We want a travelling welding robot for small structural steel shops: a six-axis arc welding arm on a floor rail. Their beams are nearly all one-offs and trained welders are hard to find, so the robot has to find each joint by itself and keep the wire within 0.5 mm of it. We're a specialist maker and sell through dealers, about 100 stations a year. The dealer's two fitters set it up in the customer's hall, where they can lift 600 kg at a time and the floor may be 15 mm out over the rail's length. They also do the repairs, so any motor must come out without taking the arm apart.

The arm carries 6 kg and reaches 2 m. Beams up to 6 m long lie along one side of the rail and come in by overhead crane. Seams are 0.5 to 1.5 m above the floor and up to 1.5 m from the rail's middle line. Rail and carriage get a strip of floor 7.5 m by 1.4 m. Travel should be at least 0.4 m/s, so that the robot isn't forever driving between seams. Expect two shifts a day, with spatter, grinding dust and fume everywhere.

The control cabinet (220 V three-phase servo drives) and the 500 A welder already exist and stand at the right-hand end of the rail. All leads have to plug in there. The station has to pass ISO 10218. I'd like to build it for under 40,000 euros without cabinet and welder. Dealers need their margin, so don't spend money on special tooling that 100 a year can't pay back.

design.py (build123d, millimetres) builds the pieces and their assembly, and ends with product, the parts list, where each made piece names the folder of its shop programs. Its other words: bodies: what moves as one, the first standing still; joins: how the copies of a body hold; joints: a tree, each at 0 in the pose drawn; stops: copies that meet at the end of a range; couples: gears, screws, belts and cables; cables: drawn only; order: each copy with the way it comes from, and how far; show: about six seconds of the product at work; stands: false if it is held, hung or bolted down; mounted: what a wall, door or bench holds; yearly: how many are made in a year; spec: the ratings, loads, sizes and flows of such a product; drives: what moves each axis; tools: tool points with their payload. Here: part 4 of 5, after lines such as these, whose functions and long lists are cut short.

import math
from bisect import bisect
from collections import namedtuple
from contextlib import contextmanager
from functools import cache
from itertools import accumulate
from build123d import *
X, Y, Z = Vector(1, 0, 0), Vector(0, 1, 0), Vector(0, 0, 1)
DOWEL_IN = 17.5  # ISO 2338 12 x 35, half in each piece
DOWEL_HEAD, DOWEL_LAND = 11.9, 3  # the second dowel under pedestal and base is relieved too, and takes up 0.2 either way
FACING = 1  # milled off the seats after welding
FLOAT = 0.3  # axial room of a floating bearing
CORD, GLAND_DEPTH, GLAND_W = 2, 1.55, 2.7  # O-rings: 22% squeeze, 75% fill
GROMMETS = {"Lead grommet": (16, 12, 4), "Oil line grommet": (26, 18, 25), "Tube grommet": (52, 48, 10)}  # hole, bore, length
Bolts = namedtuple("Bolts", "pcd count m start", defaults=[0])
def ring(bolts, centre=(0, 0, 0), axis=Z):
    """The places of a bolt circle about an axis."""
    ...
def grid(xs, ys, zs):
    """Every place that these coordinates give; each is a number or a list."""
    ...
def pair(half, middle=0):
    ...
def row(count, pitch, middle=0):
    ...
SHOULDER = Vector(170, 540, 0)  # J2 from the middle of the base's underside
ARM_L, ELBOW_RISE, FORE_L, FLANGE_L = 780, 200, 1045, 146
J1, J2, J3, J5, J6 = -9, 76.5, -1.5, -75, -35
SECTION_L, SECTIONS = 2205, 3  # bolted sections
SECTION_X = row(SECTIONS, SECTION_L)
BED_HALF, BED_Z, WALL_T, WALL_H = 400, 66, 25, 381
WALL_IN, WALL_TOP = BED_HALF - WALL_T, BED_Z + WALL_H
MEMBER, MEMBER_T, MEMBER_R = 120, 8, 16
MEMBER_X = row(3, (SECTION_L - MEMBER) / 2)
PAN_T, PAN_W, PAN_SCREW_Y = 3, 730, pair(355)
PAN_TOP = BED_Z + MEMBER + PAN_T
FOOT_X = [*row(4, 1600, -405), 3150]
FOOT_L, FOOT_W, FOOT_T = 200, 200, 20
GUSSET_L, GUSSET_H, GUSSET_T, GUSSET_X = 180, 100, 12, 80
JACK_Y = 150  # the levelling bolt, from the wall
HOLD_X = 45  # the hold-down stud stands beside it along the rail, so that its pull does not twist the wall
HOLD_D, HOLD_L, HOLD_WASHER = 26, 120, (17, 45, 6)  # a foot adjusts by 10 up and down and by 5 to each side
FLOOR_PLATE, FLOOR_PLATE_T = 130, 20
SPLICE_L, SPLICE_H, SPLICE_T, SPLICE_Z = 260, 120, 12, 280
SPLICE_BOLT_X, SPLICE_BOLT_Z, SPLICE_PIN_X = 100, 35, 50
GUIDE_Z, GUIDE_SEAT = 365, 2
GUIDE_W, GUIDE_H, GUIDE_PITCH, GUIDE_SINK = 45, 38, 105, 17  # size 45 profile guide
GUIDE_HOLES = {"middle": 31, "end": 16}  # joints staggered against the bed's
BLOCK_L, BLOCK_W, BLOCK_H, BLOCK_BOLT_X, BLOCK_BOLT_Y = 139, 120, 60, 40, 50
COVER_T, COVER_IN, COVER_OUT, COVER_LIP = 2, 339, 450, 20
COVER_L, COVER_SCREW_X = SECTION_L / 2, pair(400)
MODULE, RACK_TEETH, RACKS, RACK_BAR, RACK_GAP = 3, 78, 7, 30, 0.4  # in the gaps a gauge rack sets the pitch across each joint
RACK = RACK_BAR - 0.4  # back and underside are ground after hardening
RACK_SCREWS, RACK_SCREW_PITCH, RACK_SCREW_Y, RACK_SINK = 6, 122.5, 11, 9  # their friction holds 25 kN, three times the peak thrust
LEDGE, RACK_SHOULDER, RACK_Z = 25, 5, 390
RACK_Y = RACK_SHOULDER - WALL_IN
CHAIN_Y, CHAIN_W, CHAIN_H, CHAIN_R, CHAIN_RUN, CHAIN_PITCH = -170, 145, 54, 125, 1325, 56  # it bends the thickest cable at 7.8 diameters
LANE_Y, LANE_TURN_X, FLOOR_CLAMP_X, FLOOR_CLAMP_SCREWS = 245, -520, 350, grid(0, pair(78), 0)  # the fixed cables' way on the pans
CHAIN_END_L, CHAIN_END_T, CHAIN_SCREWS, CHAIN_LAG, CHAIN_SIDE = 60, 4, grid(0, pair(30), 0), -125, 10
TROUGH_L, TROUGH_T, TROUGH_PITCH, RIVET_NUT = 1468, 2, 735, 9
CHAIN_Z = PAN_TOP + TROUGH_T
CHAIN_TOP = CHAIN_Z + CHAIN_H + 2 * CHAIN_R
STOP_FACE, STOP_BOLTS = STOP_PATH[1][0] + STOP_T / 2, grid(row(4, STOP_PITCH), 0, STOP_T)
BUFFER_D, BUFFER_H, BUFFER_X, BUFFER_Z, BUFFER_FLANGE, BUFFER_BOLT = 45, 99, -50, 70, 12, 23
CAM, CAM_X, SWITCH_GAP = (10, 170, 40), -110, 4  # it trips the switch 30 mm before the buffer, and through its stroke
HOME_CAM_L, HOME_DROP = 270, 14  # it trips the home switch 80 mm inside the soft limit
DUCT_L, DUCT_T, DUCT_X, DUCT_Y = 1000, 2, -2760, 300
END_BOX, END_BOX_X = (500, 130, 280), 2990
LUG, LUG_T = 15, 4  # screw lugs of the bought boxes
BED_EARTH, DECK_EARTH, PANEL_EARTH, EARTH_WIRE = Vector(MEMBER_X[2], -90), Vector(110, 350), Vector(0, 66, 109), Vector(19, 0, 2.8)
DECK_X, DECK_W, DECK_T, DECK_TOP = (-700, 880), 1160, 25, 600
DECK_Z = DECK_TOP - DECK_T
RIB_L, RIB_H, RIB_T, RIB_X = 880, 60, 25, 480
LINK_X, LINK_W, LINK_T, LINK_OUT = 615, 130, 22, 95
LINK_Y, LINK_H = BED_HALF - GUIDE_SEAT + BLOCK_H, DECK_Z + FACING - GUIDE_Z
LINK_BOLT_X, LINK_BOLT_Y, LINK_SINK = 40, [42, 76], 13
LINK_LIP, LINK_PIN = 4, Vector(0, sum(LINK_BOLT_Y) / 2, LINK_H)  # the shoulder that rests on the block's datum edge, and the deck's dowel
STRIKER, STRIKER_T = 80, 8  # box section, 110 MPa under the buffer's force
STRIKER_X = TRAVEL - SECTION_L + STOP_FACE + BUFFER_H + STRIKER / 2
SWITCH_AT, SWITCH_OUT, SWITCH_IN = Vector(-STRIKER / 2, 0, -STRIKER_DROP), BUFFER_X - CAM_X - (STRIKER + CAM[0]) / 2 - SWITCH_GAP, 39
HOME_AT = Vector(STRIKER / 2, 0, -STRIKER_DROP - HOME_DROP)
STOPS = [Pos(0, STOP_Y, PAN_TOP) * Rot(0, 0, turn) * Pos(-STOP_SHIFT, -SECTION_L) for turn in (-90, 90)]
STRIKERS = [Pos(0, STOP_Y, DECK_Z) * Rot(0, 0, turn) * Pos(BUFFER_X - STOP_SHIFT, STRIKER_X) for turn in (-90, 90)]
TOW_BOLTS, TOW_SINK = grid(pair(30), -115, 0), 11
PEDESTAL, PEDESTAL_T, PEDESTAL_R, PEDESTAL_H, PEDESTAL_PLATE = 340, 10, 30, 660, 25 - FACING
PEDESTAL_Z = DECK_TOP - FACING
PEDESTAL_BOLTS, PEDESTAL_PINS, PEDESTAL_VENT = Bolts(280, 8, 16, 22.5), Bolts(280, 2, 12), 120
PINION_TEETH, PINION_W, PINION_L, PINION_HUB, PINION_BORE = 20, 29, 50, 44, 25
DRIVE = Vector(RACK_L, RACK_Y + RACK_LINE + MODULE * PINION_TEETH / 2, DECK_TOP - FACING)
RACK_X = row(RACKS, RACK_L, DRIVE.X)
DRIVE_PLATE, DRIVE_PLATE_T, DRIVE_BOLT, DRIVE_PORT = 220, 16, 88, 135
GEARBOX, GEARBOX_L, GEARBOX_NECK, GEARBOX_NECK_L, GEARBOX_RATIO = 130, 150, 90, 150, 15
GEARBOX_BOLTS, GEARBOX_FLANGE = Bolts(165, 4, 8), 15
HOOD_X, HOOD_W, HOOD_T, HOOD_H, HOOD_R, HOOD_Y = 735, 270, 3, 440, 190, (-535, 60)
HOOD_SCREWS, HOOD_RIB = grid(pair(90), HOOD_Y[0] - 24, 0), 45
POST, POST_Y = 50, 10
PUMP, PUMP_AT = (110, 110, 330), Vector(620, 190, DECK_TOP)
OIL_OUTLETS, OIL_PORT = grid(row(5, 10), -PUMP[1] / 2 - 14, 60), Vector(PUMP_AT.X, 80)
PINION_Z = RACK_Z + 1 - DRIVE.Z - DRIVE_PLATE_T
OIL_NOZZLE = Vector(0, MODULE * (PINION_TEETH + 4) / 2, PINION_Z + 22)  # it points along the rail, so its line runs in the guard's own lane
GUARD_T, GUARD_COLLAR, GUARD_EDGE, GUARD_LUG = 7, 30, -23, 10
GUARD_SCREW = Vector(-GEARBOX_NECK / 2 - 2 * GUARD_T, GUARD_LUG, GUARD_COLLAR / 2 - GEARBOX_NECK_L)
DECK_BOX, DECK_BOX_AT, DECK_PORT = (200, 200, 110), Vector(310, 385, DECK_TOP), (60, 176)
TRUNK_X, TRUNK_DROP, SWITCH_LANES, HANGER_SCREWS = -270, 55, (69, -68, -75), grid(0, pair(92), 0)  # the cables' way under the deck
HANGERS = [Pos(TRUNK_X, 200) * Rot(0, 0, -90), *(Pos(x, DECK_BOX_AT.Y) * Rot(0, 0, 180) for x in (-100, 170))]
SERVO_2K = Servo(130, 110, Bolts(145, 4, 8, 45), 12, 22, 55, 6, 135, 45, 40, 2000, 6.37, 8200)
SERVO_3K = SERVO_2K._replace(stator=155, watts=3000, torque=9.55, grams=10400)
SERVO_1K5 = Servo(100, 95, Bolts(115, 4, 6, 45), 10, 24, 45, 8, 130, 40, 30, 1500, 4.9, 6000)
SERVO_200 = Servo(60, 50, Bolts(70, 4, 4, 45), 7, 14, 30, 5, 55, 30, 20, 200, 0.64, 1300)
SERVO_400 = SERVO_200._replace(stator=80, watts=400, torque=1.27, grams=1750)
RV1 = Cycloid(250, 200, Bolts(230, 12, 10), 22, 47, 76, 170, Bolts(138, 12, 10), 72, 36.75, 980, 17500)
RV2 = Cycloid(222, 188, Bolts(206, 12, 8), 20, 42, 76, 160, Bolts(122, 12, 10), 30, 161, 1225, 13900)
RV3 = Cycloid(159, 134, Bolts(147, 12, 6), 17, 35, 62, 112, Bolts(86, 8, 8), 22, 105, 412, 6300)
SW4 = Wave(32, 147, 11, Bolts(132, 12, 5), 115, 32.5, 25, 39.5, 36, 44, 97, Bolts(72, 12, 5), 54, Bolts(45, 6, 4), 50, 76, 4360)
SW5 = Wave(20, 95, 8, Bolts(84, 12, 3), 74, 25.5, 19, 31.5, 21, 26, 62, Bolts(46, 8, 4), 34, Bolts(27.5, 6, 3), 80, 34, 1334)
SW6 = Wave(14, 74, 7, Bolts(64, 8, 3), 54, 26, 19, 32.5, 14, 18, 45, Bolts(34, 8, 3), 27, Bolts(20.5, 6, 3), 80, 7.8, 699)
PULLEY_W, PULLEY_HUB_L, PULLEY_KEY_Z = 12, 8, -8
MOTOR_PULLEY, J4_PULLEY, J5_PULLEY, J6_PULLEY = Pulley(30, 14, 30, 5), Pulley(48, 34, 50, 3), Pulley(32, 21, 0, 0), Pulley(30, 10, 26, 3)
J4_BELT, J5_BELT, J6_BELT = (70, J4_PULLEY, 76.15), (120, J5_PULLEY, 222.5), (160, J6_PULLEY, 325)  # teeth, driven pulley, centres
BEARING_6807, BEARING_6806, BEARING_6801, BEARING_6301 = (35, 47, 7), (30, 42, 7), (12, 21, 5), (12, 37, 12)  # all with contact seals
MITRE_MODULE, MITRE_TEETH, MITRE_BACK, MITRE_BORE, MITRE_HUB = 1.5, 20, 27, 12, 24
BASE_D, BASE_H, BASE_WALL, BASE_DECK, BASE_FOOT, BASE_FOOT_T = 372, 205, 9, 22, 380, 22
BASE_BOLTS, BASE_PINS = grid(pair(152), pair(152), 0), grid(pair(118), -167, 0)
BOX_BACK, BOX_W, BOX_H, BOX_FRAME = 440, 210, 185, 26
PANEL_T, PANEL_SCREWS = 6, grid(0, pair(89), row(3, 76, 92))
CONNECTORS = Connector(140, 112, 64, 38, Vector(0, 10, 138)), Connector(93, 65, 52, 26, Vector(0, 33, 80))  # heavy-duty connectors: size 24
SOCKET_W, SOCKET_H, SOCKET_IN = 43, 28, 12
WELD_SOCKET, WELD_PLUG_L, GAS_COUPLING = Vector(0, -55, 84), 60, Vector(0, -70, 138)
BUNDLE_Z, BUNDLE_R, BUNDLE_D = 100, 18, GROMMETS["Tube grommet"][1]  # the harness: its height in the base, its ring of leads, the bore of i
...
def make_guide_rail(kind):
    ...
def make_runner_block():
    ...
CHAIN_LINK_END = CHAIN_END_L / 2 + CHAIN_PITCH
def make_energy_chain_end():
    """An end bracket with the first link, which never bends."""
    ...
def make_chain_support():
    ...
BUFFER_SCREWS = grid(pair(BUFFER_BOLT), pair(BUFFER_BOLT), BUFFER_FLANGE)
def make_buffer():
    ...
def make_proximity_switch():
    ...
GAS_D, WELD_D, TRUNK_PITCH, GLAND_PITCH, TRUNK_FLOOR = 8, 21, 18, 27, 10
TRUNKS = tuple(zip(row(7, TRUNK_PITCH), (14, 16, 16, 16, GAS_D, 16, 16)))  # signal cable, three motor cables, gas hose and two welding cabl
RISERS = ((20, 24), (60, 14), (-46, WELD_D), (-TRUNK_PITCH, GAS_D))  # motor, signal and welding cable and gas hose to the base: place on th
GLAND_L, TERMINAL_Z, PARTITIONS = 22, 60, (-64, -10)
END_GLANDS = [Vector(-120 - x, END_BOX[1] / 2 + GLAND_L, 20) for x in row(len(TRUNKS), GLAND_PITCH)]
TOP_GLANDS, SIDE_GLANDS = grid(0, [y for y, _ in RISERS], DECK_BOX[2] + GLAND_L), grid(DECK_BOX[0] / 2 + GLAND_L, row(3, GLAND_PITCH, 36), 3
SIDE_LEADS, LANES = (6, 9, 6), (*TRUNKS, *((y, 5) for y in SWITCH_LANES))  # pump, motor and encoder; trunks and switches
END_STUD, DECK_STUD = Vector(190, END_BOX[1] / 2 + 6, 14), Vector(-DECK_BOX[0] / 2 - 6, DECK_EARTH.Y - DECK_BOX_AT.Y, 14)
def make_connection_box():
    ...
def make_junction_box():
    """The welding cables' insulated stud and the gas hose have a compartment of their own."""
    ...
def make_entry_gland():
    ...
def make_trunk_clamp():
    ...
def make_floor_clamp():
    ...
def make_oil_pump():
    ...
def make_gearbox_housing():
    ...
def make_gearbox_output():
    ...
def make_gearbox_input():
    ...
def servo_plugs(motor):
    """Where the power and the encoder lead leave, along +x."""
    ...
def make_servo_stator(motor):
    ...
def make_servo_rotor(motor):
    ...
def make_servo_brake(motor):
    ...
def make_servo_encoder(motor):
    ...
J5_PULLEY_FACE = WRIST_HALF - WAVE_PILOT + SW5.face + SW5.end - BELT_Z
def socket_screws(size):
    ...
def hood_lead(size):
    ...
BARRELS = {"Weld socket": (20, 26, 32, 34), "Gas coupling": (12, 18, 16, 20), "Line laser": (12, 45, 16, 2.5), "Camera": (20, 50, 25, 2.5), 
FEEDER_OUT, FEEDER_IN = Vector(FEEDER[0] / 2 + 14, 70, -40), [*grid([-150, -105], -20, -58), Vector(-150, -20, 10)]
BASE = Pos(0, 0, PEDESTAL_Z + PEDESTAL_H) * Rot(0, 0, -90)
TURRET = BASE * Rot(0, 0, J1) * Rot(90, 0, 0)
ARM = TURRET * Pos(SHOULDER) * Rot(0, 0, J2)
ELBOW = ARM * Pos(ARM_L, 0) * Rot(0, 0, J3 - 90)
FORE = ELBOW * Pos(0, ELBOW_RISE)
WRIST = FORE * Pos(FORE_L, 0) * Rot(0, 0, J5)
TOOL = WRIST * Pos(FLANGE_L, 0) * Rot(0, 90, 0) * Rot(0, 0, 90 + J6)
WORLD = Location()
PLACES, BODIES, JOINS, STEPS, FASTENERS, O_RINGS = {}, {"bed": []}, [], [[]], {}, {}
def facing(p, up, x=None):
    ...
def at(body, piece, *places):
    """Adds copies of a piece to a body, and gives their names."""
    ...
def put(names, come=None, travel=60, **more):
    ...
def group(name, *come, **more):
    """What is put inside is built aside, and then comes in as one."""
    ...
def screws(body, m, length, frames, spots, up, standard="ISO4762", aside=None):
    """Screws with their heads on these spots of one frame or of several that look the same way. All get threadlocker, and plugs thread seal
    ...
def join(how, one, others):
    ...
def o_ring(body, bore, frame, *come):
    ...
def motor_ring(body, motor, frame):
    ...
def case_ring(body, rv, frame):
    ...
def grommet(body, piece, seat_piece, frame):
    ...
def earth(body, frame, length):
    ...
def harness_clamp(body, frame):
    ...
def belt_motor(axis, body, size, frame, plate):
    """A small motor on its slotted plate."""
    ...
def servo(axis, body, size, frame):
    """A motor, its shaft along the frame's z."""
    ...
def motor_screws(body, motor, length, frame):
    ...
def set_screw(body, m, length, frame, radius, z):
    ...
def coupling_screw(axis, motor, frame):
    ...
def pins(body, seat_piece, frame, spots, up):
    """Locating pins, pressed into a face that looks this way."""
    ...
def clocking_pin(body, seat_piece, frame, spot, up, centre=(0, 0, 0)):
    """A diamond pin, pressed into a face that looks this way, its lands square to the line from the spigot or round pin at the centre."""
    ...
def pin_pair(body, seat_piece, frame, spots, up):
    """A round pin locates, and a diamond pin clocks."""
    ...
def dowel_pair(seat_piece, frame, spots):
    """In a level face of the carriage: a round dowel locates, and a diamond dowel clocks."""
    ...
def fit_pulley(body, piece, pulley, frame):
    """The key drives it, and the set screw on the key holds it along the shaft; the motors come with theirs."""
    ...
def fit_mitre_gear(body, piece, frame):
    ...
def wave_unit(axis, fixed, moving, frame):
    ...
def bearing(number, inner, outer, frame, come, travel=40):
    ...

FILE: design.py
def lay_bed():
    walls = {side: Rot(0, 0, 90 + 90 * side) * Pos(0, -BED_HALF, 0) * Rot(90, 0, 0) for side in (-1, 1)}
    for k, x in enumerate(SECTION_X, 1):
        with group(f"bed section {k}", Z, 500):
            members = put(at("bed", "Cross member", *[Pos(x + u, 0, BED_Z + MEMBER) for u in MEMBER_X]))
            for side, frame in walls.items():
                wall = put(at("bed", "Side wall", Pos(x, 0, BED_Z) * frame), Y * side)
                join("weld", wall, members)
                for foot_x in (u for u in FOOT_X if abs(u - x) < SECTION_L / 2):
                    place = Pos(foot_x, side * BED_HALF, BED_Z) * Rot(0, 0, 90 - 90 * side)
                    foot = put(at("bed", "Foot", place), Y * side)
                    join("weld", wall, foot)
                    join("weld", wall + foot, put(at("bed", "Foot gusset", *[place * Pos(u, 0, FOOT_T) for u in pair(GUSSET_X)]), Y * side, 220))
                if side < 0:
                    join("weld", wall, put(at("bed", "Rack ledge", Pos(x, -WALL_IN, RACK_Z)), Y))
    feet = [Pos(x, side * BED_HALF) * Rot(0, 0, 90 - 90 * side) for x in FOOT_X for side in (-1, 1)]
    STEPS[0].insert(0, {"put": at("bed", "Floor plate", *feet)})
    put(at("bed", "Lock nut", *[foot * Pos(0, JACK_Y, BED_Z + FOOT_T) for foot in feet]), Z)
    screws("bed", 20, 100, feet, [(0, JACK_Y, FLOOR_PLATE_T + 100)], Z, "ISO4017")
    studs = [foot * Pos(HOLD_X, JACK_Y) for foot in feet]
    put(at("bed", "Hold-down stud", *[stud * Pos(Z * (HOLD_L + 2)) for stud in studs]), Z, HOLD_L)
    put(at("bed", "Hold-down washer", *[stud * Pos(Z * (BED_Z + FOOT_T)) for stud in studs]), Z)
    put(at("bed", "Hold-down nut", *[stud * Pos(Z * (BED_Z + FOOT_T + HOLD_WASHER[2])) for stud in studs]), Z)
    for side, frame in walls.items():
        splices = [frame * Pos(x, SPLICE_Z, FACING - WALL_T - SPLICE_T) for x in pair(SECTION_L / 2)]
        plates = put(at("bed", "Splice plate", *splices), -Y * side)
        for plate, splice in zip(plates, splices):
            join("press", [plate], put(at("bed", "Dowel", *[splice * Pos(x, 0) for x in pair(SPLICE_PIN_X)]), -Y * side))
        screws("bed", 12, 35, splices, grid(pair(SPLICE_BOLT_X), pair(SPLICE_BOLT_Z), 0), -Z)
    pans = [Pos(x, 0, PAN_TOP) for x in SECTION_X]
    with group("end pan", -X, SECTION_L + 20):
        join("weld", put(at("bed", "Floor pan", pans[0])), put(at("bed", "Cable duct", Pos(DUCT_X, DUCT_Y, PAN_TOP)), Z))
    for pan in pans[1:]:
        put(at("bed", "Floor pan", pan), X, 2 * SECTION_L + 20)
    screws("bed", 6, 12, pans, grid(MEMBER_X, PAN_SCREW_Y, 0), Z, "ISO7380")
    box = Pos(END_BOX_X, CHAIN_Y, PAN_TOP)
    support, *fixings = [Pos(x, CHAIN_Y, PAN_TOP) for x in row(5, TROUGH_PITCH, TROUGH_PITCH) if x]
    clamps = [pan * Pos(x, LANE_Y) for pan in pans[1:] for x in pair(FLOOR_CLAMP_X)]
    nuts = [box * Pos(lugs(END_BOX)[0]), *(place * Pos(p) for place in (support, *fixings) for p in CHAIN_SCREWS if place.position.X not in SECTION_X), *(clamp * Pos(p) for clamp in clamps for p in FLOOR_CLAMP_SCREWS)]
    for k, x in enumerate(SECTION_X[1:], 2):
        join("crimp", [f"Floor pan-{k}"], put(at("bed", "Rivet nut", *[nut for nut in nuts if abs(nut.position.X - x) < SECTION_L / 2]), Z))
    put(at("bed", "Chain trough", *[Pos(x, CHAIN_Y, PAN_TOP) for x in pair(TROUGH_PITCH, 1.5 * TROUGH_PITCH)]), Z, 300)
    screws("bed", 6, 16, fixings, moved(CHAIN_SCREWS, Z * TROUGH_T), Z, "ISO7380")
    for piece, places, spots in (("Chain support", [support], CHAIN_SCREWS), ("Floor clamp", clamps, FLOOR_CLAMP_SCREWS)):
        put(at("bed", piece, *places), Z, 300)
        screws("bed", 6, 20, places, moved(spots, Z * LUG_T), Z, "ISO7380")
    for k, stop in enumerate(STOPS, 1):
        with group(f"stop {k}", Z, 50):
            angle = put(at("bed", "End stop", stop))
            join("weld", angle, put(at("bed", "Switch cam", stop * Pos(CAM_X, STOP_FACE, BUFFER_Z)), way(stop, Y)))
            if stop is STOPS[-1]:
                join("weld", angle, put(at("bed", "Home cam", stop * Pos(2 * BUFFER_X - CAM_X, STOP_FACE, BUFFER_Z - HOME_DROP)), way(stop, Y)))
        screws("bed", 10, 25, stop, STOP_BOLTS, Z)
        buffer = stop * facing((BUFFER_X, STOP_FACE, BUFFER_Z), Y, X)
        put(at("bed", "Buffer", buffer), way(stop, Y), 100)
        screws("bed", 6, 20, buffer, BUFFER_SCREWS, Z)
    earth("bed", pans[-1] * Pos(BED_EARTH) * Rot(0, 0, 180), 12)
    put(at("bed", "Connection box", box), X, 750)
    screws("bed", 6, 20, box, moved(lugs(END_BOX), Z * LUG_T), Z, "ISO7380")
    for x in RACK_X:
        put(at("bed", "Rack", Pos(x, RACK_Y, RACK_Z)), Z, 80)
    screws("bed", 8, 35, Pos(RACK_SCREWS * RACK_SCREW_PITCH, RACK_Y, RACK_Z), grid(row(RACK_SCREWS * RACKS, RACK_SCREW_PITCH), RACK_SCREW_Y, RACK - RACK_SINK), Z)
    for side, frame in walls.items():
        seat_frame = frame * Pos(0, GUIDE_Z, -GUIDE_SEAT)
        ends = [seat_frame * Pos(x, 0) for x in pair(sum(GUIDE_HOLES.values()) * GUIDE_PITCH / 2)]
        put(at("bed", "Middle guide rail", seat_frame), Y * side)
        screws("bed", 12, 40, seat_frame, guide_screws("middle"), Z)
        put(at("bed", "End guide rail", *ends), Y * side)
        screws("bed", 12, 40, ends, guide_screws("end"), Z)
        for x in pair(LINK_X):
            put(at("carriage", "Runner block", seat_frame * Pos(x, 0)), way(frame, X), 2 * SECTION_L)
        links = [Pos(x, side * LINK_Y, GUIDE_Z) * Rot(0, 0, 90 - 90 * side) for x in pair(LINK_X)]
        covers = [Pos(x, 0, WALL_TOP) * Rot(0, 0, 90 - 90 * side) for x in row(2 * SECTIONS, COVER_L)]
        put(at("bed", "Guide cover", *covers), Z)
        screws("bed", 6, 12, covers, grid(COVER_SCREW_X, BED_HALF - WALL_T / 2, COVER_T), Z, "ISO7380")
        legs = put(at("carriage", "Carriage link", *links), Y * side)
        screws("carriage", 12, 40, links, grid(pair(BLOCK_BOLT_X), LINK_T, pair(BLOCK_BOLT_Y)), Y)
        if side < 0:  # the guide on the rack's side is the datum
            for leg, link in zip(legs, links):
                join("press", [leg], put(at("carriage", "Dowel", link * Pos(LINK_PIN - Z * DOWEL_IN)), Z))


GEARBOX_AT = Pos(DRIVE + Z * DRIVE_PLATE_T) * Rot(0, 0, 90)
X_MOTOR_AT = GEARBOX_AT * facing(Z * GEARBOX_L, -Z, X)


def lay_carriage():
    fixed, towed, tow = Pos(0, CHAIN_Y, CHAIN_Z), Pos(CHAIN_LAG, CHAIN_Y, CHAIN_TOP) * Rot(180, 0, 0), Pos(CHAIN_LAG, CHAIN_Y, DECK_Z) * Rot(0, 0, -90)
    put(at("bed", "Energy chain end", fixed), Z, 300)
    with group("towed end", Z, 300):
        put(at("carriage", "Energy chain end", towed))
        put(at("carriage", "Tow arm", tow), Z)
        screws("carriage", 6, 10, towed, moved(CHAIN_SCREWS, Z * CHAIN_END_T), Z, "ISO7380")
    screws("bed", 6, 16, fixed, moved(CHAIN_SCREWS, Z * CHAIN_END_T), Z, "ISO7380")
    deck, pedestal = Pos(Z * DECK_TOP), Pos(Z * PEDESTAL_Z)
    with group("carriage", Z, 500):
        plate = put(at("carriage", "Carriage plate", deck))
        join("weld", plate, put(at("carriage", "Carriage rib", *[Pos(x, 0, DECK_Z) for x in pair(RIB_X)]), -Z))
        strikers = put(at("carriage", "Striker", *STRIKERS), -Z)
        join("weld", plate, strikers)
        dowel_pair(plate, pedestal, ring(PEDESTAL_PINS))
        with group("pedestal", Z, 60):
            foot = put(at("carriage", "Pedestal foot", pedestal))
            tube = put(at("carriage", "Pedestal tube", pedestal * Pos(Z * PEDESTAL_PLATE)), Z)
            top = put(at("carriage", "Pedestal top", pedestal * Pos(Z * PEDESTAL_H)), Z)
            join("weld", tube, foot + top)
        screws("carriage", 16, 45, WORLD, ring(PEDESTAL_BOLTS, Z * DECK_Z), -Z)
        for name, striker in zip(strikers, STRIKERS):
            put(at("carriage", "Overtravel switch", striker * facing(SWITCH_AT, -X)), way(striker, -X))
            grommet("carriage", "Lead grommet", [name], striker * facing((0, -STRIKER / 2, -TRUNK_DROP), -Y))
        put(at("carriage", "Home switch", STRIKERS[-1] * facing(HOME_AT, X)), way(STRIKERS[-1], X))
        hangers = [Pos(Z * DECK_Z) * hanger for hanger in HANGERS]
        put(at("carriage", "Trunk clamp", *hangers), -Z)
        screws("carriage", 6, 16, hangers, moved(HANGER_SCREWS, -Z * CLAMP_FOOT), -Z)
        grommet("carriage", "Oil line grommet", plate, deck * Pos(OIL_PORT))
        earth("carriage", deck * Pos(DECK_EARTH), 10)
        put(at("carriage", "Hood post", deck * Pos(HOOD_X, POST_Y)), Z)
        screws("carriage", 8, 40, deck, [(HOOD_X, POST_Y, -DECK_T)], -Z)
    screws("carriage", 12, 30, PLACES["Carriage link"], grid(pair(LINK_BOLT_X), LINK_BOLT_Y, DECK_TOP - GUIDE_Z - LINK_SINK), Z)
    screws("carriage", 6, 20, tow, moved(TOW_BOLTS, Z * (DECK_T - TOW_SINK)), Z)
    with group("travel drive", path=[Y * 10, Z * 300]):
        put(at("carriage", "Gearbox housing", GEARBOX_AT) + at("X pinion", "Gearbox output", GEARBOX_AT) + at("X rotor", "Gearbox input", X_MOTOR_AT))
        put(at("X pinion", "Travel pinion", GEARBOX_AT * Pos(Z * PINION_Z)), -Z)
        set_screw("X pinion", 6, 6, GEARBOX_AT, key_top(PINION_BORE, 8), PINION_Z + (PINION_W + PINION_L) / 2)
        put(at("carriage", "Drive plate", Pos(DRIVE)), -Z, 260)
        screws("carriage", 8, 25, GEARBOX_AT, ring(GEARBOX_BOLTS, Z * GEARBOX_FLANGE), Z)
        join("clamp", put(at("carriage", "Pinion guard", GEARBOX_AT), -Z, 120), ["Gearbox housing-1"])
        screws("carriage", 5, 25, GEARBOX_AT, [GUARD_SCREW], Y)
        put(at("carriage", "Guard nut", GEARBOX_AT * facing(GUARD_SCREW - Y * 2 * GUARD_LUG, -Y)), way(GEARBOX_AT, -Y), 20)
    screws("carriage", 12, 35, Pos(DRIVE), grid(pair(DRIVE_BOLT), pair(DRIVE_BOLT), DRIVE_PLATE_T), Z)
    put(servo("X", "carriage", "2 kW", X_MOTOR_AT), Z, 70)
    motor_screws("carriage", SERVO_2K, 25, X_MOTOR_AT)
    coupling_screw("X", SERVO_2K, X_MOTOR_AT)
    hood = deck * Pos(HOOD_X, 0)
    with group("hood", Z, 450):
        join("weld", put(at("carriage", "Drive hood", hood)), put(at("carriage", "Hood rib", *[hood * Pos(x, 0) for x in pair(HOOD_W / 2 - HOOD_T)]), (Y - Z).normalized()))
    screws("carriage", 6, 12, hood, moved(HOOD_SCREWS, Z * HOOD_T), Z, "ISO7380")
    screws("carriage", 8, 20, hood, [(0, POST_Y, HOOD_H)], Z)
    put(at("carriage", "Oil pump", Pos(PUMP_AT)), Z)
    with group("junction box", Z):
        join("press", put(at("carriage", "Junction box", Pos(DECK_BOX_AT))), put(at("carriage", "Entry gland", Pos(DECK_BOX_AT)), -Z))
    for size, place in ((PUMP, PUMP_AT), (DECK_BOX, DECK_BOX_AT)):
        screws("carriage", 6, 12, Pos(place), moved(lugs(size), Z * LUG_T), Z, "ISO7380")
    dowel_pair(top, BASE, BASE_PINS)


J1_OUT = (J1_MOTOR - Y * TURRET_TOP).normalized()
J1_MOTOR_AT = TURRET * facing(J1_MOTOR, -Y, J1_OUT.cross(Y))
J2_MOTOR_AT = TURRET * facing(SHOULDER + Z * J2_MOTOR_Z, Z, -X)
J3_MOTOR_AT = ELBOW * facing(Z * J3_MOTOR_Z, Z, -X)
BACK = FORE * Pos(ELBOW_BACK, 0)
J4_MOTOR_AT = BACK * facing((-BACK_PLATE_T, 0, -J4_BELT[2]), -X, -Y)
ARM_PORTS = [ARM * Pos(x, 0, z) * Rot(0, 0, turn) for x, z, turn in zip(PORT_X, PORT_Z, (0, 180))]
J5_MOTOR_AT, J6_MOTOR_AT = (FORE * facing((x, 0, side * SIDE_Z), Z * side, -X) for side, x in wrist_motors())
PANEL = BASE * Pos(-BOX_BACK, 0)
SOCKETS = [PANEL * facing(size.at - X * PANEL_T, -X, Y) for size in CONNECTORS]
WELD_AT, GAS_AT = (PANEL * facing(p - X * PANEL_T, -X, Z) for p in (WELD_SOCKET, GAS_COUPLING))
TRAY = PANEL * Pos(Z * TRAY_Z) * Rot(0, 0, -90)
BOARD_AT = TRAY * Pos(0, BOARD_OUT, TRAY_T + STANDOFF_H)


def cycloid_unit(axis, case, carrier, case_frame, carrier_frame):
    return at(case, f"{axis} reducer case", case_frame) + at(carrier, f"{axis} reducer carrier", carrier_frame)


def case_screws(body, rv, length, frame, stop=None, turns=()):
    """Those at these angles also hold a stop plate, and are longer by its thickness."""
    spots = ring(rv.bolts, -Z * rv.near)
    raised = [spots[round(turn * rv.bolts.count / 360)] for turn in turns]
    screws(body, rv.bolts.m, length, frame, [p for p in spots if p not in raised], Z)
    if stop:
        put(at(body, stop, frame * Pos(-Z * rv.near)), way(frame, Z))
        screws(body, rv.bolts.m, length + SECTOR_T, frame, moved(raised, Z * SECTOR_T), Z)


def lay_swivel():
    face = Y * (BASE_H - PILOT)
    case, sleeve, gear = TURRET * facing(face, -Y, X), TURRET * facing(face, -Y, -J1_OUT), TURRET * facing(Y * J1_GEAR_Y, Y, -J1_OUT)
    with group("base and turret", Z, 60):
        turret = put(at("turret", "Turret", TURRET))
        join("press", turret, put(at("turret", "Shaft seal", TURRET * facing(Y * CEILING, Y)), -Z, 140))
        with group("J1 reducer", -Z, 130):
            put(cycloid_unit("J1", "turret", "carriage", case, BASE * facing(Z * face.Y, -Z, X)) + at("J1 input", "J1 reducer input", sleeve))
            case_ring("turret", RV1, case)
            put(at("J1 input", "Centre gear", gear), Z)
            screws("J1 input", 5, 22, gear, ring(J1_GEAR_BOLTS, Z * J1_GEAR_W), Z)
        case_screws("turret", RV1, 40, case)
        with group("base", -Z, 180):
            join("press", put(at("carriage", "Base", BASE)), put(at("carriage", "J1 stop pin", BASE * Pos(J1_PIN - Z * DOWEL_IN)), Z))
            screws("carriage", 10, 12, BASE, moved(BASE_PLUGS, -Z), Z, "ISO4026")
            tube = BASE * Pos(Z * (BASE_H - BASE_DECK))
            riser = put(at("carriage", "Cable tube", tube), -Z, 360)
            put(at("carriage", "Harness gland", tube * Pos(-Z * TUBE_FLANGE_T)), -Z, 200)
            screws("carriage", 5, 20, tube, ring(TUBE_BOLTS, -Z * 2 * TUBE_FLANGE_T), -Z)
            o_ring("carriage", FACE_RING, BASE * Pos(Z * (face.Y + GLAND_DEPTH / 2)), Z, 160)
            o_ring("carriage", TUBE_D - 2 * CORD, tube * Pos(Z * TUBE_RING_Z), Z, 160)
        grommet("carriage", "Tube grommet", riser, tube * Pos(Z * (TUBE_L - TUBE_FLANGE_T)))
        screws("carriage", 10, 35, tube, ring(RV1.out), -Z)
        screws("turret", 10, 12, TURRET, moved(VENTS, -Y * 4), Y, "ISO4026")
        for port in J2_PORTS:
            screws("turret", 10, 12, TURRET * port, [-X * 1.5], X, "ISO4026")
        harness_clamp("turret", TURRET * TURRET_CLAMP)
        put(at("turret", "Grease plug", *[TURRET * Pos(p) for p in GREASE_PORTS]), way(TURRET, Z))
    for bolt in BASE_BOLTS:
        screws("carriage", 16, 45, BASE, [bolt + Z * BASE_FOOT_T], Z, aside=bolt)
    with group("J1 motor", Z, 120):
        put(servo("J1", "turret", "2 kW", J1_MOTOR_AT))
        motor_ring("turret", SERVO_2K, J1_MOTOR_AT)
        small = J1_MOTOR_AT * facing(Z * (TURRET_TOP - J1_GEAR_Y + 1.5), -Z, X)
        put(at("J1 rotor", "Swivel pinion", small), -Z)
        set_screw("J1 rotor", 6, 6, small, key_top(SERVO_2K.shaft, SERVO_2K.key), (J1_PINION_W + J1_PINION_L) / 2)
    motor_screws("turret", SERVO_2K, 25, J1_MOTOR_AT)
    back = way(BASE, -X)
    with group("connector panel", back, 140):
        put(at("carriage", "Connector panel", PANEL))
        earth("carriage", PANEL * facing(PANEL_EARTH, X, -Y), 8)
        put(at("carriage", "Board tray", TRAY), -back)
        screws("carriage", 4, 8, TRAY, moved(TRAY_SCREWS, Y * TRAY_T), Y, "ISO7380")
        put(at("carriage", "Standoff", *[BOARD_AT * Pos(p - Z * STANDOFF_H) for p in BOARD_HOLES]), Z, 10)
        put(at("carriage", "Battery board", BOARD_AT), Z, 20)
        screws("carriage", 3, 6, BOARD_AT, moved(BOARD_HOLES, Z * BOARD[2]), Z)
        for kind, size, frame in zip(("Power", "Harness"), CONNECTORS, SOCKETS):
            put(at("carriage", f"{kind} socket", frame), back)
            screws("carriage", 4, 10, frame, socket_screws(size), Z)
        put(at("carriage", "Gas coupling", GAS_AT), back)
        put(at("carriage", "Weld socket", WELD_AT), back)
        put(at("carriage", "Lock nut", PANEL * facing(WELD_SOCKET, X)), -back)
    screws("carriage", 5, 16, PANEL, moved(PANEL_SCREWS, -X * PANEL_T), -X)
    for kind, frame in zip(("Power", "Harness", "Weld"), (*SOCKETS, WELD_AT * Pos(Z * BARRELS["Weld socket"][3]))):
        put(at("carriage", f"{kind} plug", frame), back)


def lay_pitch_joints():
    right = way(ARM, Z)
    shoulder, elbow = TURRET * Pos(SHOULDER + Z * HUB_Z), ELBOW * Pos(Z * HUB_Z)
    hubs = [ARM * Pos(hub.x, 0) for hub in HUBS]
    with group("J2 reducer", right, 120):
        put(cycloid_unit("J2", "turret", "lower arm", shoulder, hubs[0] * Pos(Z * HUB_Z)))
        case_ring("turret", RV2, shoulder)
    case_screws("turret", RV2, 35, shoulder, "Shoulder stop", SECTOR_SCREWS[0])
    with group("lower arm with grommets", right):
        arm = put(at("lower arm", "Lower arm", ARM))
        join("press", arm, put(at("lower arm", "Port grommet", *ARM_PORTS), -right))
        put(at("lower arm", "Stop pin", *[ARM * facing(dog, -Z) for dog in DOG_AT]), -right)
    screws("lower arm", 10, 35, hubs[0], ring(RV2.out, Z * ARM_FLOOR), Z)
    with group("elbow", -right, 60):
        put(at("elbow", "Elbow housing", ELBOW))
        with group("J3 reducer", right, 100):
            put(cycloid_unit("J3", "elbow", "lower arm", elbow, hubs[1] * Pos(Z * HUB_Z)))
            case_ring("elbow", RV3, elbow)
        case_screws("elbow", RV3, 30, elbow, "Elbow stop", SECTOR_SCREWS[1])
        for port in J3_PORTS:
            screws("elbow", 8, 8, ELBOW * port, [-X * 0.5], X, "ISO4026")
        harness_clamp("elbow", ELBOW * ELBOW_CLAMP)
    screws("lower arm", 8, 35, hubs[1], ring(RV3.out, Z * ARM_FLOOR), Z)
    for axis, body, size, motor, frame, length in (("J2", "turret", "3 kW", SERVO_3K, J2_MOTOR_AT, 25), ("J3", "elbow", "1.5 kW", SERVO_1K5, J3_MOTOR_AT, 20)):
        with group(f"{axis} motor", -right, 200):
            put(servo(axis, body, size, frame))
            motor_ring(body, motor, frame)
            put(at(f"{axis} rotor", f"{axis} reducer input", frame), right)
            coupling_screw(axis, motor, frame)
        motor_screws(body, motor, length, frame)
    for piece, hub, frame in zip(("Shoulder cap", "Elbow cap"), HUBS, hubs):
        put(at("lower arm", piece, frame * Pos(Z * ARM_FACE)), right)
        screws("lower arm", 4, 10, frame, ring(hub.screws, Z * (ARM_FACE + CAP_T)), Z, "ISO7380")
    put(at("lower arm", "Core cover", ARM * Pos(CORE_AT)), right)
    screws("lower arm", 4, 10, ARM, moved(CORE_SCREWS, CORE_AT + Z * CAP_T), Z, "ISO7380")


def lay_forearm_roll():
    ahead, unit = way(FORE, X), FORE * facing(X * ELBOW_FRONT, X, Y)
    with group("J4 reducer", ahead, 360):
        put(wave_unit("J4", "elbow", "forearm", unit))
        shaft = unit * facing(-Z * SW4.end, -Z, X)
        tube = put(at("J4 input", "Drive tube", shaft), -ahead)
        screws("J4 input", 4, 12, shaft, ring(SW4.drive, Z * 6), Z)
    screws("elbow", 5, 20, unit, ring(SW4.bolts, Z * SW4.flange), Z)
    pin_pair("elbow", ["Elbow housing-1"], BACK, BACK_PINS, -X)
    put(at("elbow", "Elbow plate", BACK), -ahead)
    rear = BACK * facing(-X * BACK_PLATE_T, -X, Y)
    screws("elbow", 5, 12, BACK, moved(BACK_SCREWS, X * (5.5 - BACK_PLATE_T)), -X)
    inner, _ = bearing(6807, "J4 input", "elbow", BACK * facing(X * (FLOAT - BACK_PLATE_T), X), -ahead)
    join("press", [inner], tube)
    put(at("elbow", "Bearing retainer", rear), -ahead)
    screws("elbow", 3, 8, rear, ring(RETAINER_BOLTS, Z * RETAINER_T), Z)
    put(at("J4 input", "Bearing spacer", rear * Pos(-Z * FLOAT)), -ahead)
    belt_motor("J4", "elbow", "400 W", J4_MOTOR_AT, J4_MOTOR_AT * Rot(0, 0, 90))
    belt = BACK_PLATE_T + J4_GAP + PULLEY_HUB_L + PULLEY_W / 2
    fit_pulley("J4 input", "J4 pulley", J4_PULLEY, BACK * facing(-X * belt, -X, Y))
    fit_pulley("J4 rotor", "Motor pulley", MOTOR_PULLEY, J4_MOTOR_AT * Pos(Z * (belt - BACK_PLATE_T)))
    put(at("elbow", "J4 belt", BACK * facing(-X * belt, X, -Z)), in_place="wound")  # belts are endless, and laid on with the motor slid in
    cover = BACK * Pos(-BACK_PLATE_T, 0)
    lid = put(at("elbow", "Elbow cover", cover), -ahead)
    grommet("elbow", "Lead grommet", lid, cover * facing(BACK_PORT - X * BACK_COVER_H, -X))
    screws("elbow", 4, 16, cover, moved(BACK_COVER_SCREWS, -X * 8), -X)
    face = unit * Pos(Z * SW4.face)
    adapter = put(at("forearm", "Forearm adapter", face), ahead)
    screws("forearm", 5, 22, face, ring(SW4.out, Z * 13), Z)
    mouth = FORE * facing(X * (COLLAR_X + 10), -X)
    liner = put(at("forearm", "Cable liner", mouth), ahead, 400)
    join("glue", adapter, liner)
    for end in (Rot(180, 0, 0), Pos(Z * LINER_L)):
        grommet("forearm", "Liner grommet", liner, mouth * end)
    for piece, places in (("Wrist plug", WRIST_PLUGS[:2]), ("Wrist encoder plug", WRIST_PLUGS[2:])):
        join("snap", put(at("elbow", piece, *[ELBOW * facing(p, Y) for p in places]), -ahead), lid)


def lay_wrist():
    right, down = way(FORE, Z), way(WRIST, X)
    left_side, j5 = WRIST * facing((0, 0, 0), -Z, X), FORE * Pos(FORE_L, 0)
    roll, j6_unit = WRIST * facing((0, 0, 0), X, Y), WRIST * facing(X * NOSE_L, X, Y)
    flange = TOOL * Pos(Z * (NOSE_L + SW6.face - FLANGE_L))
    with group("forearm and wrist", way(FORE, X), 60):
        put(at("forearm", "Forearm", FORE))
        housing = put(at("wrist", "Wrist housing", WRIST), way(FORE, X), 140)
        unit = j5 * facing(Z * (WRIST_HALF - WAVE_PILOT + SW5.face), -Z, X)
        put(at("forearm", "J5 reducer housing", unit) + at("wrist", "J5 reducer output", unit * Rot(0, 0, -J5)) + at("J5 input", "J5 wave generator", unit), right)
        screws("forearm", 3, 14, unit, ring(SW5.bolts), -Z)
        screws("wrist", 4, 16, WRIST, ring(SW5.out, Z * WRIST_FLOOR), -Z)
        with group("cross shaft", -right, 90):
            shaft = put(at("J6 cross shaft", "Cross shaft", left_side))
            near = bearing(6801, "J6 cross shaft", "wrist", left_side * Pos(Z * (MITRE_BACK + 1)), -right, 90)
            trunnion = put(at("wrist", "Trunnion", left_side), -right, 90)
            far = bearing(6801, "J6 cross shaft", "wrist", left_side * Pos(Z * (TRUNNION_END - BEARING_6801[2])), -right)
            for inner, outer in (near, far):
                join("press", [inner], shaft)
                join("glue", [outer], trunnion)  # retaining compound: the thin rings keep their running clearance
            fit_mitre_gear("J6 cross shaft", "Driving mitre gear", left_side)
        screws("wrist", 3, 12, left_side, ring(TRUNNION_BOLTS, Z * (WRIST_HALF + TRUNNION_T)), Z)
        inner, _ = bearing(6806, "wrist", "forearm", left_side * Pos(Z * SUPPORT_Z), -right, 60)
        join("press", [inner], trunnion)
        cap = j5 * facing((0, 0, 0), -Z, X)
        put(at("forearm", "Bearing cap", cap), -right)
        screws("forearm", 4, 12, cap, ring(BEARING_CAP_BOLTS, Z * (SIDE_Z + BEARING_CAP_T)), Z)
        with group("J6 reducer", down, 130):
            put(at("wrist", "J6 reducer housing", j6_unit) + at("flange", "J6 reducer output", flange * Pos(-Z * SW6.face)) + at("J6 input", "J6 wave generator", j6_unit))
            shaft = put(at("J6 input", "Roll shaft", roll), -down)
            screws("J6 input", 3, 8, roll, ring(SW6.drive, Z * (NOSE_L - SW6.end - 4)), -Z)
            inner, outer = bearing(6301, "J6 input", "wrist", roll * Pos(Z * ROLL_BEARING_X), -down)
            join("press", [inner], shaft)
            join("glue", [outer], housing)  # retaining compound: it finds its place along the bore
            put(at("J6 input", "Support washer", roll * Pos(Z * MITRE_BACK)), -down)
            join("press", fit_mitre_gear("J6 input", "Driven mitre gear", roll), shaft)
        screws("wrist", 3, 14, j6_unit, ring(SW6.bolts, Z * SW6.flange), Z)
        with group("pinned flange", down):
            disc = put(at("flange", "Tool flange", flange))
            clocking_pin("flange", disc, flange, *ring(OUTPUT_PIN), -Z)
            clocking_pin("flange", disc, TOOL, *ring(FLANGE_PIN), Z)
        screws("flange", 3, 12, flange, ring(SW6.out, Z * 6), Z)
        wheel = j5 * Pos(Z * BELT_Z)
        put(at("J5 input", "J5 pulley", wheel), right)
        screws("J5 input", 3, 8, wheel, ring(SW5.drive, Z * (J5_PULLEY_FACE + 3)), Z)
        fit_pulley("J6 cross shaft", "J6 pulley", J6_PULLEY, left_side * Pos(Z * BELT_Z))
        for axis, frame, side in (("J5", J5_MOTOR_AT, 1), ("J6", J6_MOTOR_AT, -1)):
            belt_motor(axis, "forearm", "200 W", frame, frame)
            fit_pulley(f"{axis} rotor", "Motor pulley", MOTOR_PULLEY, frame * Pos(Z * (BELT_Z - SIDE_Z)))
            put(at("forearm", f"{axis} belt", j5 * facing(Z * side * BELT_Z, Z, -X)), in_place="wound")  # laid on like the J4 belt
            cover = FORE * facing(Z * side * SIDE_Z, Z * side, X)
            put(at("forearm", "Belt cover", cover), right * side)
            screws("forearm", 4, 12, cover, moved(BELT_COVER_SCREWS, Z * BELT_COVER_SEAT), Z)
    screws("forearm", 6, 25, FORE, ring(COLLAR_BOLTS, X * (COLLAR_X + COLLAR_T), X), X)
    screws("forearm", 6, 8, FORE, [DRESS_AT], Y, "ISO7380")


MOUNT = TOOL * Pos(Z * INSULATOR_T)
SENSOR = MOUNT * Pos(CASE_X, 0, SADDLE_Z)

def lay_welding_gear():
    with group("feeder", way(ELBOW, Y), 80):
        put(at("elbow", "Feeder bracket", ELBOW * Pos(BRACKET_X, 0)))
        put(at("elbow", "Wire feeder", ELBOW * Pos(FEEDER_AT)), way(ELBOW, Y))
        screws("elbow", 6, 16, ELBOW, moved(FEEDER_BOLTS, -Y * BRACKET_T), -Y, "ISO7380")
    screws("elbow", 10, 25, ELBOW, moved(EARS, Z * BRACKET_T), Z)
    down, out, side = (way(TOOL, v) for v in (Z, X, Y))
    put(at("flange", "Insulating flange", TOOL), down)
    screws("flange", 4, 16, TOOL, ring(FLANGE_BOLTS, Z * INSULATOR_SEAT), Z)
    with group("pinned bracket", down):
        bracket = put(at("flange", "Torch bracket", MOUNT))
        clocking_pin("flange", bracket, MOUNT, *ring(INSULATOR_PIN), -Z)
        pin_pair("flange", bracket, MOUNT, ring(HOLDER_PINS, (HOLDER_X, 0, HOLDER_T)), Z)
    screws("flange", 5, 20, MOUNT, ring(INSULATOR_BOLTS, Z * HOLDER_T), Z)
    put(at("flange", "Collision sensor", MOUNT * Pos(HOLDER_X, 0, HOLDER_T)), down)
    screws("flange", 4, 16, MOUNT, ring(HOLDER_BOLTS, X * HOLDER_X), -Z)
    clamp = MOUNT * Pos(Z * (HOLDER_T + CRASH_L))
    with group("pinned clamp", down):
        jaws = put(at("flange", "Torch clamp", clamp))
        pin_pair("flange", jaws, clamp, ring(HOLDER_PINS, X * HOLDER_X), -Z)
    screws("flange", 4, 25, clamp, ring(HOLDER_BOLTS, (HOLDER_X, 0, CLAMP_T)), Z)
    torch = put(at("flange", "Torch", MOUNT * Pos(TORCH_X, 0)), down, 100)
    screws("flange", 5, 40, clamp, [(CLAMP_SCREW_X, CLAMP_W / 2, CLAMP_T / 2)], Y)
    saddle, low = MOUNT * Pos(TORCH_X, 0, SADDLE_Z), SENSOR * Pos(Z * CASE[2] / 2)
    jaws = jaws + put(at("flange", "Sensor saddle", saddle), out) + put(at("flange", "Sensor saddle", saddle * Rot(0, 0, 180)), -out)
    with group("seam sensor", out, 60):
        pins("flange", put(at("flange", "Sensor case", SENSOR)), SENSOR, moved(SADDLE_PINS, -X * CASE[0] / 2), -X)
        put(at("flange", "Line laser", low * Pos(LASER_X, 0)) + at("flange", "Camera", low * Pos(CAMERA_X, 0)), down, 70)
        put(at("flange", "Sensor socket", SENSOR * facing(-Z * CASE[2] / 2, -Z)), -down)
        put(at("flange", "Sensor window", low), down)
        screws("flange", 3, 12, low, grid(pair(GLASS_SCREW_X), 0, 5), Z)
        put(at("flange", "Sensor lid", SENSOR * Pos(0, CASE[1] / 2)), side)
        screws("flange", 3, 8, SENSOR, moved(LID_SCREWS, Y * (CASE[1] / 2 + LID_T)), Y)
    screws("flange", 5, 60, saddle, grid(-SADDLE_GAP - SADDLE[0], pair(SADDLE_SCREW[0]), pair(SADDLE_SCREW[1])), -X)
    join("clamp", jaws, torch)


for lay in (lay_bed, lay_carriage, lay_swivel, lay_pitch_joints, lay_forearm_roll, lay_wrist, lay_welding_gear):
    lay()


# ================================================================ Cables
CABLES, HOSE, EARTH = [], "#d8dad8 plastic", "#8fb02a plastic"
BRANCH_Y = 612  # where the J1 and J2 leads leave the bundle


def on(body, frame, *corners):
    return [(body, point(frame, p)) for p in corners]


def beside(route, offset):
    """The way of one lead in a bundle; the offset is square to the first leg."""
    legs = [(b - a).normalized() for (_, a), (_, b) in zip(route, route[1:])]
    corners = [(route[0][0], route[0][1] + offset)]
    for (body, corner), come, go in zip(route[1:], legs, legs[1:] + legs[-1:]):
        last = corners[-1][1]
        corners.append((body, last + come * ((corner - last).dot(come + go) / come.dot(come + go))))
    return corners


def lead(d, *routes, finish="black rubber"):
    """A cable with its corners rounded; from one route to the next it hangs in a free bow."""
    through = []
    for route in routes:
        legs = [b - a for (_, a), (_, b) in zip(route, route[1:])]
        room = [leg.length / (2 if 0 < k < len(legs) - 1 else 1) for k, leg in enumerate(legs)]
        spots = [(*route[0], legs[0])]
        for k, (body, corner) in enumerate(route[1:-1]):
            back = min(*room[k:k + 2], 70)
            spots += [(body, corner - legs[k].normalized() * back, legs[k]), (body, corner + legs[k + 1].normalized() * back, legs[k + 1])]
        for body, p, along in [*spots, (*route[-1], legs[-1])]:
            if not through or (p - through[-1][1]).length > 0.5:
                through.append([body, p, along.normalized()])
    CABLES.append({"d": d, "finish": finish, "through": through})


def plug(body, frame, motor, k, out=35):
    """The last leg to a motor's power (0) or encoder (1) plug."""
    return on(body, frame, servo_plugs(motor)[k] + X * out, servo_plugs(motor)[k])


def wire_rail():
    low, high, floor, box = CHAIN_Z + CHAIN_H / 2, CHAIN_TOP - CHAIN_H / 2, PAN_TOP + TRUNK_FLOOR, Pos(DECK_BOX_AT)
    for _, y, z in grid(0, pair((CHAIN_W - CHAIN_SIDE) / 2, CHAIN_Y), row(3, (CHAIN_H - CHAIN_SIDE) / 2)):
        lead(CHAIN_SIDE, on("bed", WORLD, (CHAIN_LINK_END, y, low + z), (CHAIN_RUN, y, low + z)), on("carriage", WORLD, (CHAIN_RUN, y, high - z), (CHAIN_LAG + CHAIN_LINK_END, y, high - z)), finish="black plastic")
    under = DECK_Z - TRUNK_DROP
    hung = on("carriage", WORLD, (TRUNK_X, 120, under), (TRUNK_X, DECK_BOX_AT.Y, under), (DECK_BOX_AT.X, DECK_BOX_AT.Y, under)) + on("carriage", box, Z * TERMINAL_Z)
    towed = on("carriage", WORLD, (CHAIN_RUN, CHAIN_Y, high), (TRUNK_X, CHAIN_Y, high), (TRUNK_X, 20, high)) + hung
    for (y, d), gland in zip(TRUNKS, END_GLANDS):
        start = on("bed", Pos(END_BOX_X, CHAIN_Y, PAN_TOP), gland, gland + Y * 60)
        lead(d, start + on("bed", WORLD, (END_BOX_X + gland.X, LANE_Y - y, floor), (LANE_TURN_X + y, LANE_Y - y, floor), (LANE_TURN_X + y, CHAIN_Y + y, floor),
                           (-250, CHAIN_Y + y, floor), (-120, CHAIN_Y + y, low), (CHAIN_RUN, CHAIN_Y + y, low)), beside(towed, Y * y))
    ends = [on("carriage", frame, hood_lead(size) + X * 200, hood_lead(size)) for size, frame in zip(CONNECTORS, SOCKETS)]
    ends.append(on("carriage", WELD_AT * Pos(Z * (BARRELS["Weld socket"][3] + WELD_PLUG_L)), (0, 260, 70), Z * 70, (0, 0, 0)))
    ends.append(on("carriage", GAS_AT * Pos(Z * BARRELS["Gas coupling"][3]), (0, 330, 100), Z * 100, (0, 0, 0)))
    for (_, d), gland, end in zip(RISERS, TOP_GLANDS, ends):  # the gas hose runs on uncut
        lead(d, on("carriage", box, (gland.X, gland.Y, TERMINAL_Z + 20 * (d != GAS_D)), gland + Z * 200) + end)
    to_pump, *to_motor = [on("carriage", box, (55, gland.Y, TERMINAL_Z), (55, gland.Y, gland.Z), gland + X * 60) for gland in SIDE_GLANDS]
    lead(SIDE_LEADS[0], to_pump + on("carriage", Pos(PUMP_AT), (0, DECK_BOX_AT.Y + SIDE_GLANDS[0].Y - PUMP_AT.Y, 30), (0, PUMP[1] / 2 - 1, 30)))
    for k, (d, start) in enumerate(zip(SIDE_LEADS[1:], to_motor)):
        x = HOOD_X + 50 + 20 * k
        lead(d, start + on("carriage", WORLD, (x, start[0][1].Y, DECK_TOP + 6), (x, -140, DECK_TOP + 6)) + plug("carriage", X_MOTOR_AT, SERVO_2K, k, 50 + 40 * k))
    for striker, tail, side, lane in zip((*STRIKERS, STRIKERS[-1]), (*[SWITCH_AT + X * SWITCH_IN] * 2, HOME_AT - X * SWITCH_IN), (1, 1, -1), SWITCH_LANES):
        rest = beside(hung, X * lane)[2 * (lane > 0):]
        lead(5, on("carriage", striker, tail, (20 * side, 0, tail.Z), (20 * side, 20, tail.Z + 20), *grid(2.5 * side, [20, 12 - STRIKER / 2, abs(rest[0][1].X) - STRIKER_X], -TRUNK_DROP)) + rest)
    bed, deck, panel = (on(body, lug, EARTH_WIRE, EARTH_WIRE + X * run) for body, lug, run in zip(("bed", "carriage", "carriage"), PLACES["Earth lug"], (78, 25, 16)))
    lead(3.5, bed + on("bed", Pos(END_BOX_X, CHAIN_Y, PAN_TOP), END_STUD), finish=EARTH)
    lead(3.5, deck + on("carriage", box, DECK_STUD - X * 20, DECK_STUD), finish=EARTH)
    lead(3.5, panel + on("carriage", PANEL * Pos(CONNECTORS[0].at), (34, 10, -24), (34, -45, -10), (SOCKET_IN - PANEL_T, -45, -10)), finish=EARTH)


def pipe_oil():
    """From the pump down through the deck, to the four runner blocks and the pinion."""
    inner, outside, cap = LINK_X - BLOCK_L / 2, LINK_Y + 18, LINK_Y - 13
    ways = []
    for side, end in ((1, 1), (1, -1), (-1, -1), (-1, 1)):
        x, z = inner - 30 + 5 * end, DECK_Z - 22 - 5 * end
        ways.append((z, on("carriage", WORLD, (x, OIL_PORT.Y + 60 * side, z), (x, side * outside, z), *[(-x, side * outside, z)] * (end < 0),
                           (end * x, side * outside, GUIDE_Z), (end * x, side * cap, GUIDE_Z), (end * inner, side * cap, GUIDE_Z))))
    ways.append((DECK_Z - 40, on("carriage", GEARBOX_AT, OIL_NOZZLE + Vector(0, 45, 120), OIL_NOZZLE + Y * 45, OIL_NOZZLE + Y * 10, OIL_NOZZLE)))
    for outlet, p, (z, rest) in zip(OIL_OUTLETS, sorted(ring(Bolts(10, 5, 0), OIL_PORT), key=X.dot), ways):
        down = on("carriage", Pos(p), Z * (DECK_TOP + outlet.Z), Z * (z + 30), Z * z)
        lead(4, on("carriage", Pos(PUMP_AT), outlet) + down + rest, finish="#c9b98a plastic")


def wire_arm():
    """One bundle runs up the J1 tube and through the lower arm; each lead leaves it after one of the two clamps.
    It twists over 380 mm for J1, and its bows behind the lower arm are long enough for the whole range of J2 and J3."""
    rising = on("carriage", BASE, (-250, 0, BUNDLE_Z), Z * BUNDLE_Z, Z * 230) + on("turret", TURRET, Y * SHOULDER.Y, Y * BRANCH_Y)
    bundle = (rising + on("turret", TURRET, (0, 690, 0), (-105, 775, -90)) + on("lower arm", ARM, (165, 230, -200))
              + on("lower arm", ARM_PORTS[0], PORT_WAY * -100, PORT_WAY * -35, PORT_WAY * 50) + on("lower arm", ARM_PORTS[1], PORT_WAY * 45, PORT_WAY * -25, PORT_WAY * -130)
              + on("lower arm", ARM, (520, 110, -105), (570, 210, -25)) + on("elbow", ELBOW * ELBOW_CLAMP, (-CLAMP_EYE, -70), (-CLAMP_EYE, 4), (-CLAMP_EYE, 60)))
    inlets = [on("elbow", ELBOW * Pos(FEEDER_AT), p - Y * 80, p) for p in FEEDER_IN]
    outlet = FEEDER_AT + FEEDER_OUT
    hose = on("elbow", ELBOW, outlet, outlet + X * 75, (400, 190, -125)) + on("forearm", FORE, (700, -20, -135), (1060, -10, -135)) + on("flange", MOUNT, (TORCH_X, 0, -50), (TORCH_X, 0, TORCH_Z[0]))

    def down_to(frame, motor, k, out):
        last = plug("turret", frame, motor, k, out)
        return [("turret", Vector(last[0][1].X, last[0][1].Y, rising[-1][1].Z)), *last]

    def coupling(k):
        return on("elbow", ELBOW, WRIST_PLUGS[k] - Y * 25, WRIST_PLUGS[k])

    def port(z):
        return on("elbow", BACK * Pos(BACK_PORT), (-95, 0, z), (-8, 0, z))

    power, signal = [PANEL * Pos(size.at + X * (SOCKET_IN - PANEL_T)) for size in CONNECTORS]
    gas = PANEL * Pos(GAS_COUPLING + X * (BARRELS["Gas coupling"][1] - PANEL_T))
    leads = [  # diameter, socket and place on it, angle in the bundle, the shared way, the rest
        (8, power, 27, -40, rising, down_to(J1_MOTOR_AT, SERVO_2K, 0, 40)),
        (5, signal, 27, 7, rising, down_to(J1_MOTOR_AT, SERVO_2K, 1, 20)),
        (9, power, 17, -74, rising, down_to(J2_MOTOR_AT, SERVO_3K, 0, 40)),
        (5, signal, 18, -13, rising, down_to(J2_MOTOR_AT, SERVO_3K, 1, 25)),
        (7, power, 8, -105, bundle, on("elbow", ELBOW, (-130, 50, -120)) + plug("elbow", J3_MOTOR_AT, SERVO_1K5, 0, 40)),
        (5, signal, 9, 27, bundle, on("elbow", ELBOW, (-130, 35, -170)) + plug("elbow", J3_MOTOR_AT, SERVO_1K5, 1, 40)),
        (5, power, 0, -130, bundle, port(-3) + plug("elbow", J4_MOTOR_AT, SERVO_400, 0, 18)),
        (5, signal, 0, 47, bundle, port(3) + plug("elbow", J4_MOTOR_AT, SERVO_400, 1, 24)),
        (5, power, -8, -153, bundle, coupling(0)),
        (5, signal, -9, 67, bundle, coupling(2)),
        (5, power, -16, -176, bundle, coupling(1)),
        (5, signal, -18, 87, bundle, coupling(3)),
        (7, power, -25, 157, bundle, on("elbow", ELBOW, (-135, 150, -45)) + inlets[1]),
        (GAS_D, gas, 0, 130, bundle, on("elbow", ELBOW, (-140, 150, 5)) + inlets[2]),
        (5, signal, -27, 107, bundle, on("elbow", ELBOW, (-130, 110, -150), (-50, 210, -160), (250, 200, -160)) + on("forearm", FORE, (700, -36, -135), (1060, -26, -135))
         + on("flange", SENSOR, (0, 0, -170), (0, 0, -CASE[2] / 2 - BARRELS["Sensor socket"][3]))),
    ]
    for d, socket, y, turn, shared, rest in leads:
        lead(d, on("carriage", socket, (0, y, 0), (70, y, 0)) + beside(shared, way(BASE, Y.rotate(Axis.X, turn) * BUNDLE_R)) + rest, finish=HOSE if rest[-1][0] == "flange" else "black rubber")
    j5_drop = FORE_L - J5_BELT[2] - 60
    for k, y, z, rest in ((1, 3, -3, on("forearm", FORE, (660, 45, 19), (j5_drop, 45, 19)) + plug("forearm", J5_MOTOR_AT, SERVO_200, 0, 18)),
                          (2, 3, 3, on("forearm", FORE, (660, 45, -25), (j5_drop, 45, -25)) + plug("forearm", J5_MOTOR_AT, SERVO_200, 1, 24)),
                          (0, -3, -3, plug("forearm", J6_MOTOR_AT, SERVO_200, 0)), (3, -3, 3, plug("forearm", J6_MOTOR_AT, SERVO_200, 1))):
        start = WRIST_PLUGS[k] + Y * WRIST_PLUG_L
        lead(5, on("elbow", ELBOW, start, start + Y * 10) + on("elbow", FORE, (start.X - y, y, z), (-30, y, z)) + on("forearm", FORE, (400, y, z)) + rest)
    lead(WELD_D, on("carriage", PANEL * Pos(WELD_SOCKET), X * (BARRELS["Weld socket"][1] - PANEL_T), X * 80) + bundle + on("elbow", ELBOW, (-150, 160, -30)) + inlets[0])
    lead(26, hose, finish=HOSE)
    lead(4, on("flange", MOUNT * Pos(HOLDER_X, 0, 30), (0, CRASH_D / 2, 0), (0, 45, 0), (TORCH_X - HOLDER_X, 45, 35), (TORCH_X - HOLDER_X, TORCH_D / 2, 35)))  # collision sensor, on through the torch cable
    for piece, x in (("Line laser", LASER_X), ("Camera", CAMERA_X)):
        lead(3, on("flange", SENSOR, (x / 15, 0, BARRELS["Sensor socket"][1] - CASE[2] / 2), (x / 15, 0, -32), (x, 0, -5), (x, 0, CASE[2] / 2 - BARRELS[piece][1])))
    lead(4, on("carriage", signal, (0, 28, -11), (22, 28, -11)) + on("carriage", BOARD_AT, BOARD_PLUG + Z * 45, BOARD_PLUG))  # encoder backup


wire_rail()
wire_arm()
pipe_oil()


def copies(piece, shape):
    return [place * shape for place in PLACES[piece]]


if __name__ == "__main__":
    assembly = Compound(children=[
        *copies("Cross member", make_cross_member()),  # Cross member
        *copies("Side wall", make_side_wall()),  # Side wall
        *copies("Foot", make_foot()),  # Foot
        *copies("Foot gusset", make_foot_gusset()),  # Foot gusset
        *copies("Rack ledge", make_rack_ledge()),  # Rack ledge
        *copies("Floor plate", make_floor_plate()),  # Floor plate
        *copies("Lock nut", make_nut(20)),  # Lock nut
        *copies("Hold-down stud", make_hold_down_stud()),  # Hold-down stud
        *copies("Hold-down washer", make_washer(*HOLD_WASHER)),  # Hold-down washer
        *copies("Hold-down nut", make_nut(16)),  # Hold-down nut
        *copies("Splice plate", make_splice_plate()),  # Splice plate
        *copies("Dowel", make_dowel()),  # Dowel
        *copies("Diamond dowel", make_diamond_pin(12, DOWEL_IN, DOWEL_HEAD, DOWEL_IN, DOWEL_LAND)),  # Diamond dowel
        *copies("Floor pan", make_floor_pan()),  # Floor pan
        *copies("Cable duct", make_cable_duct()),  # Cable duct
        *copies("Rivet nut", make_rivet_nut()),  # Rivet nut
        *copies("Chain trough", make_chain_trough()),  # Chain trough
        *copies("Chain support", make_chain_support()),  # Chain support
        *copies("Floor clamp", make_floor_clamp()),  # Floor clamp
        *copies("End stop", make_end_stop()),  # End stop
        *copies("Switch cam", make_switch_cam()),  # Switch cam
        *copies("Home cam", make_home_cam()),  # Home cam
        *copies("Buffer", make_buffer()),  # Buffer
        *copies("Earth lug", make_earth_lug()),  # Earth lug
        *copies("Connection box", make_connection_box()),  # Connection box
        *copies("Rack", make_rack()),  # Rack
        *copies("Middle guide rail", make_guide_rail("middle")),  # Middle guide rail
        *copies("End guide rail", make_guide_rail("end")),  # End guide rail
        *copies("Runner block", make_runner_block()),  # Runner block
        *copies("Guide cover", make_guide_cover()),  # Guide cover
        *copies("Carriage link", make_carriage_link()),  # Carriage link
        *copies("Energy chain end", make_energy_chain_end()),  # Energy chain end
        *copies("Tow arm", make_tow_arm()),  # Tow arm
        *copies("Carriage plate", make_carriage_plate()),  # Carriage plate
        *copies("Carriage rib", make_carriage_rib()),  # Carriage rib
        *copies("Striker", make_striker()),  # Striker
        *copies("Pedestal foot", make_pedestal_foot()),  # Pedestal foot
        *copies("Pedestal tube", make_pedestal_tube()),  # Pedestal tube
        *copies("Pedestal top", make_pedestal_top()),  # Pedestal top
        *copies("Overtravel switch", make_proximity_switch()),  # Overtravel switch
        *copies("Home switch", make_proximity_switch()),  # Home switch
        *copies("Lead grommet", make_grommet(*GROMMETS["Lead grommet"])),  # Lead grommet
        *copies("Trunk clamp", make_trunk_clamp()),  # Trunk clamp
        *copies("Oil line grommet", make_grommet(*GROMMETS["Oil line grommet"])),  # Oil line grommet
        *copies("Hood post", make_hood_post()),  # Hood post
        *copies("Gearbox housing", make_gearbox_housing()),  # Gearbox housing
        *copies("Gearbox output", make_gearbox_output()),  # Gearbox output
        *copies("Gearbox input", make_gearbox_input()),  # Gearbox input
        *copies("Travel pinion", make_travel_pinion()),  # Travel pinion
        *copies("Drive plate", make_drive_plate()),  # Drive plate
        *copies("Pinion guard", make_pinion_guard()),  # Pinion guard
        *copies("Guard nut", make_nut(5)),  # Guard nut
        *copies("Servo 2 kW stator", make_servo_stator(SERVO_2K)),  # Servo 2 kW stator
        *copies("Servo 2 kW rotor", make_servo_rotor(SERVO_2K)),  # Servo 2 kW rotor
        *copies("Servo 2 kW brake", make_servo_brake(SERVO_2K)),  # Servo 2 kW brake
        *copies("Servo 2 kW encoder", make_servo_encoder(SERVO_2K)),  # Servo 2 kW encoder
        *copies("Drive hood", make_drive_hood()),  # Drive hood
        *copies("Hood rib", make_hood_rib()),  # Hood rib
        *copies("Oil pump", make_oil_pump()),  # Oil pump
        *copies("Junction box", make_junction_box()),  # Junction box
        *copies("Entry gland", make_entry_gland()),  # Entry gland
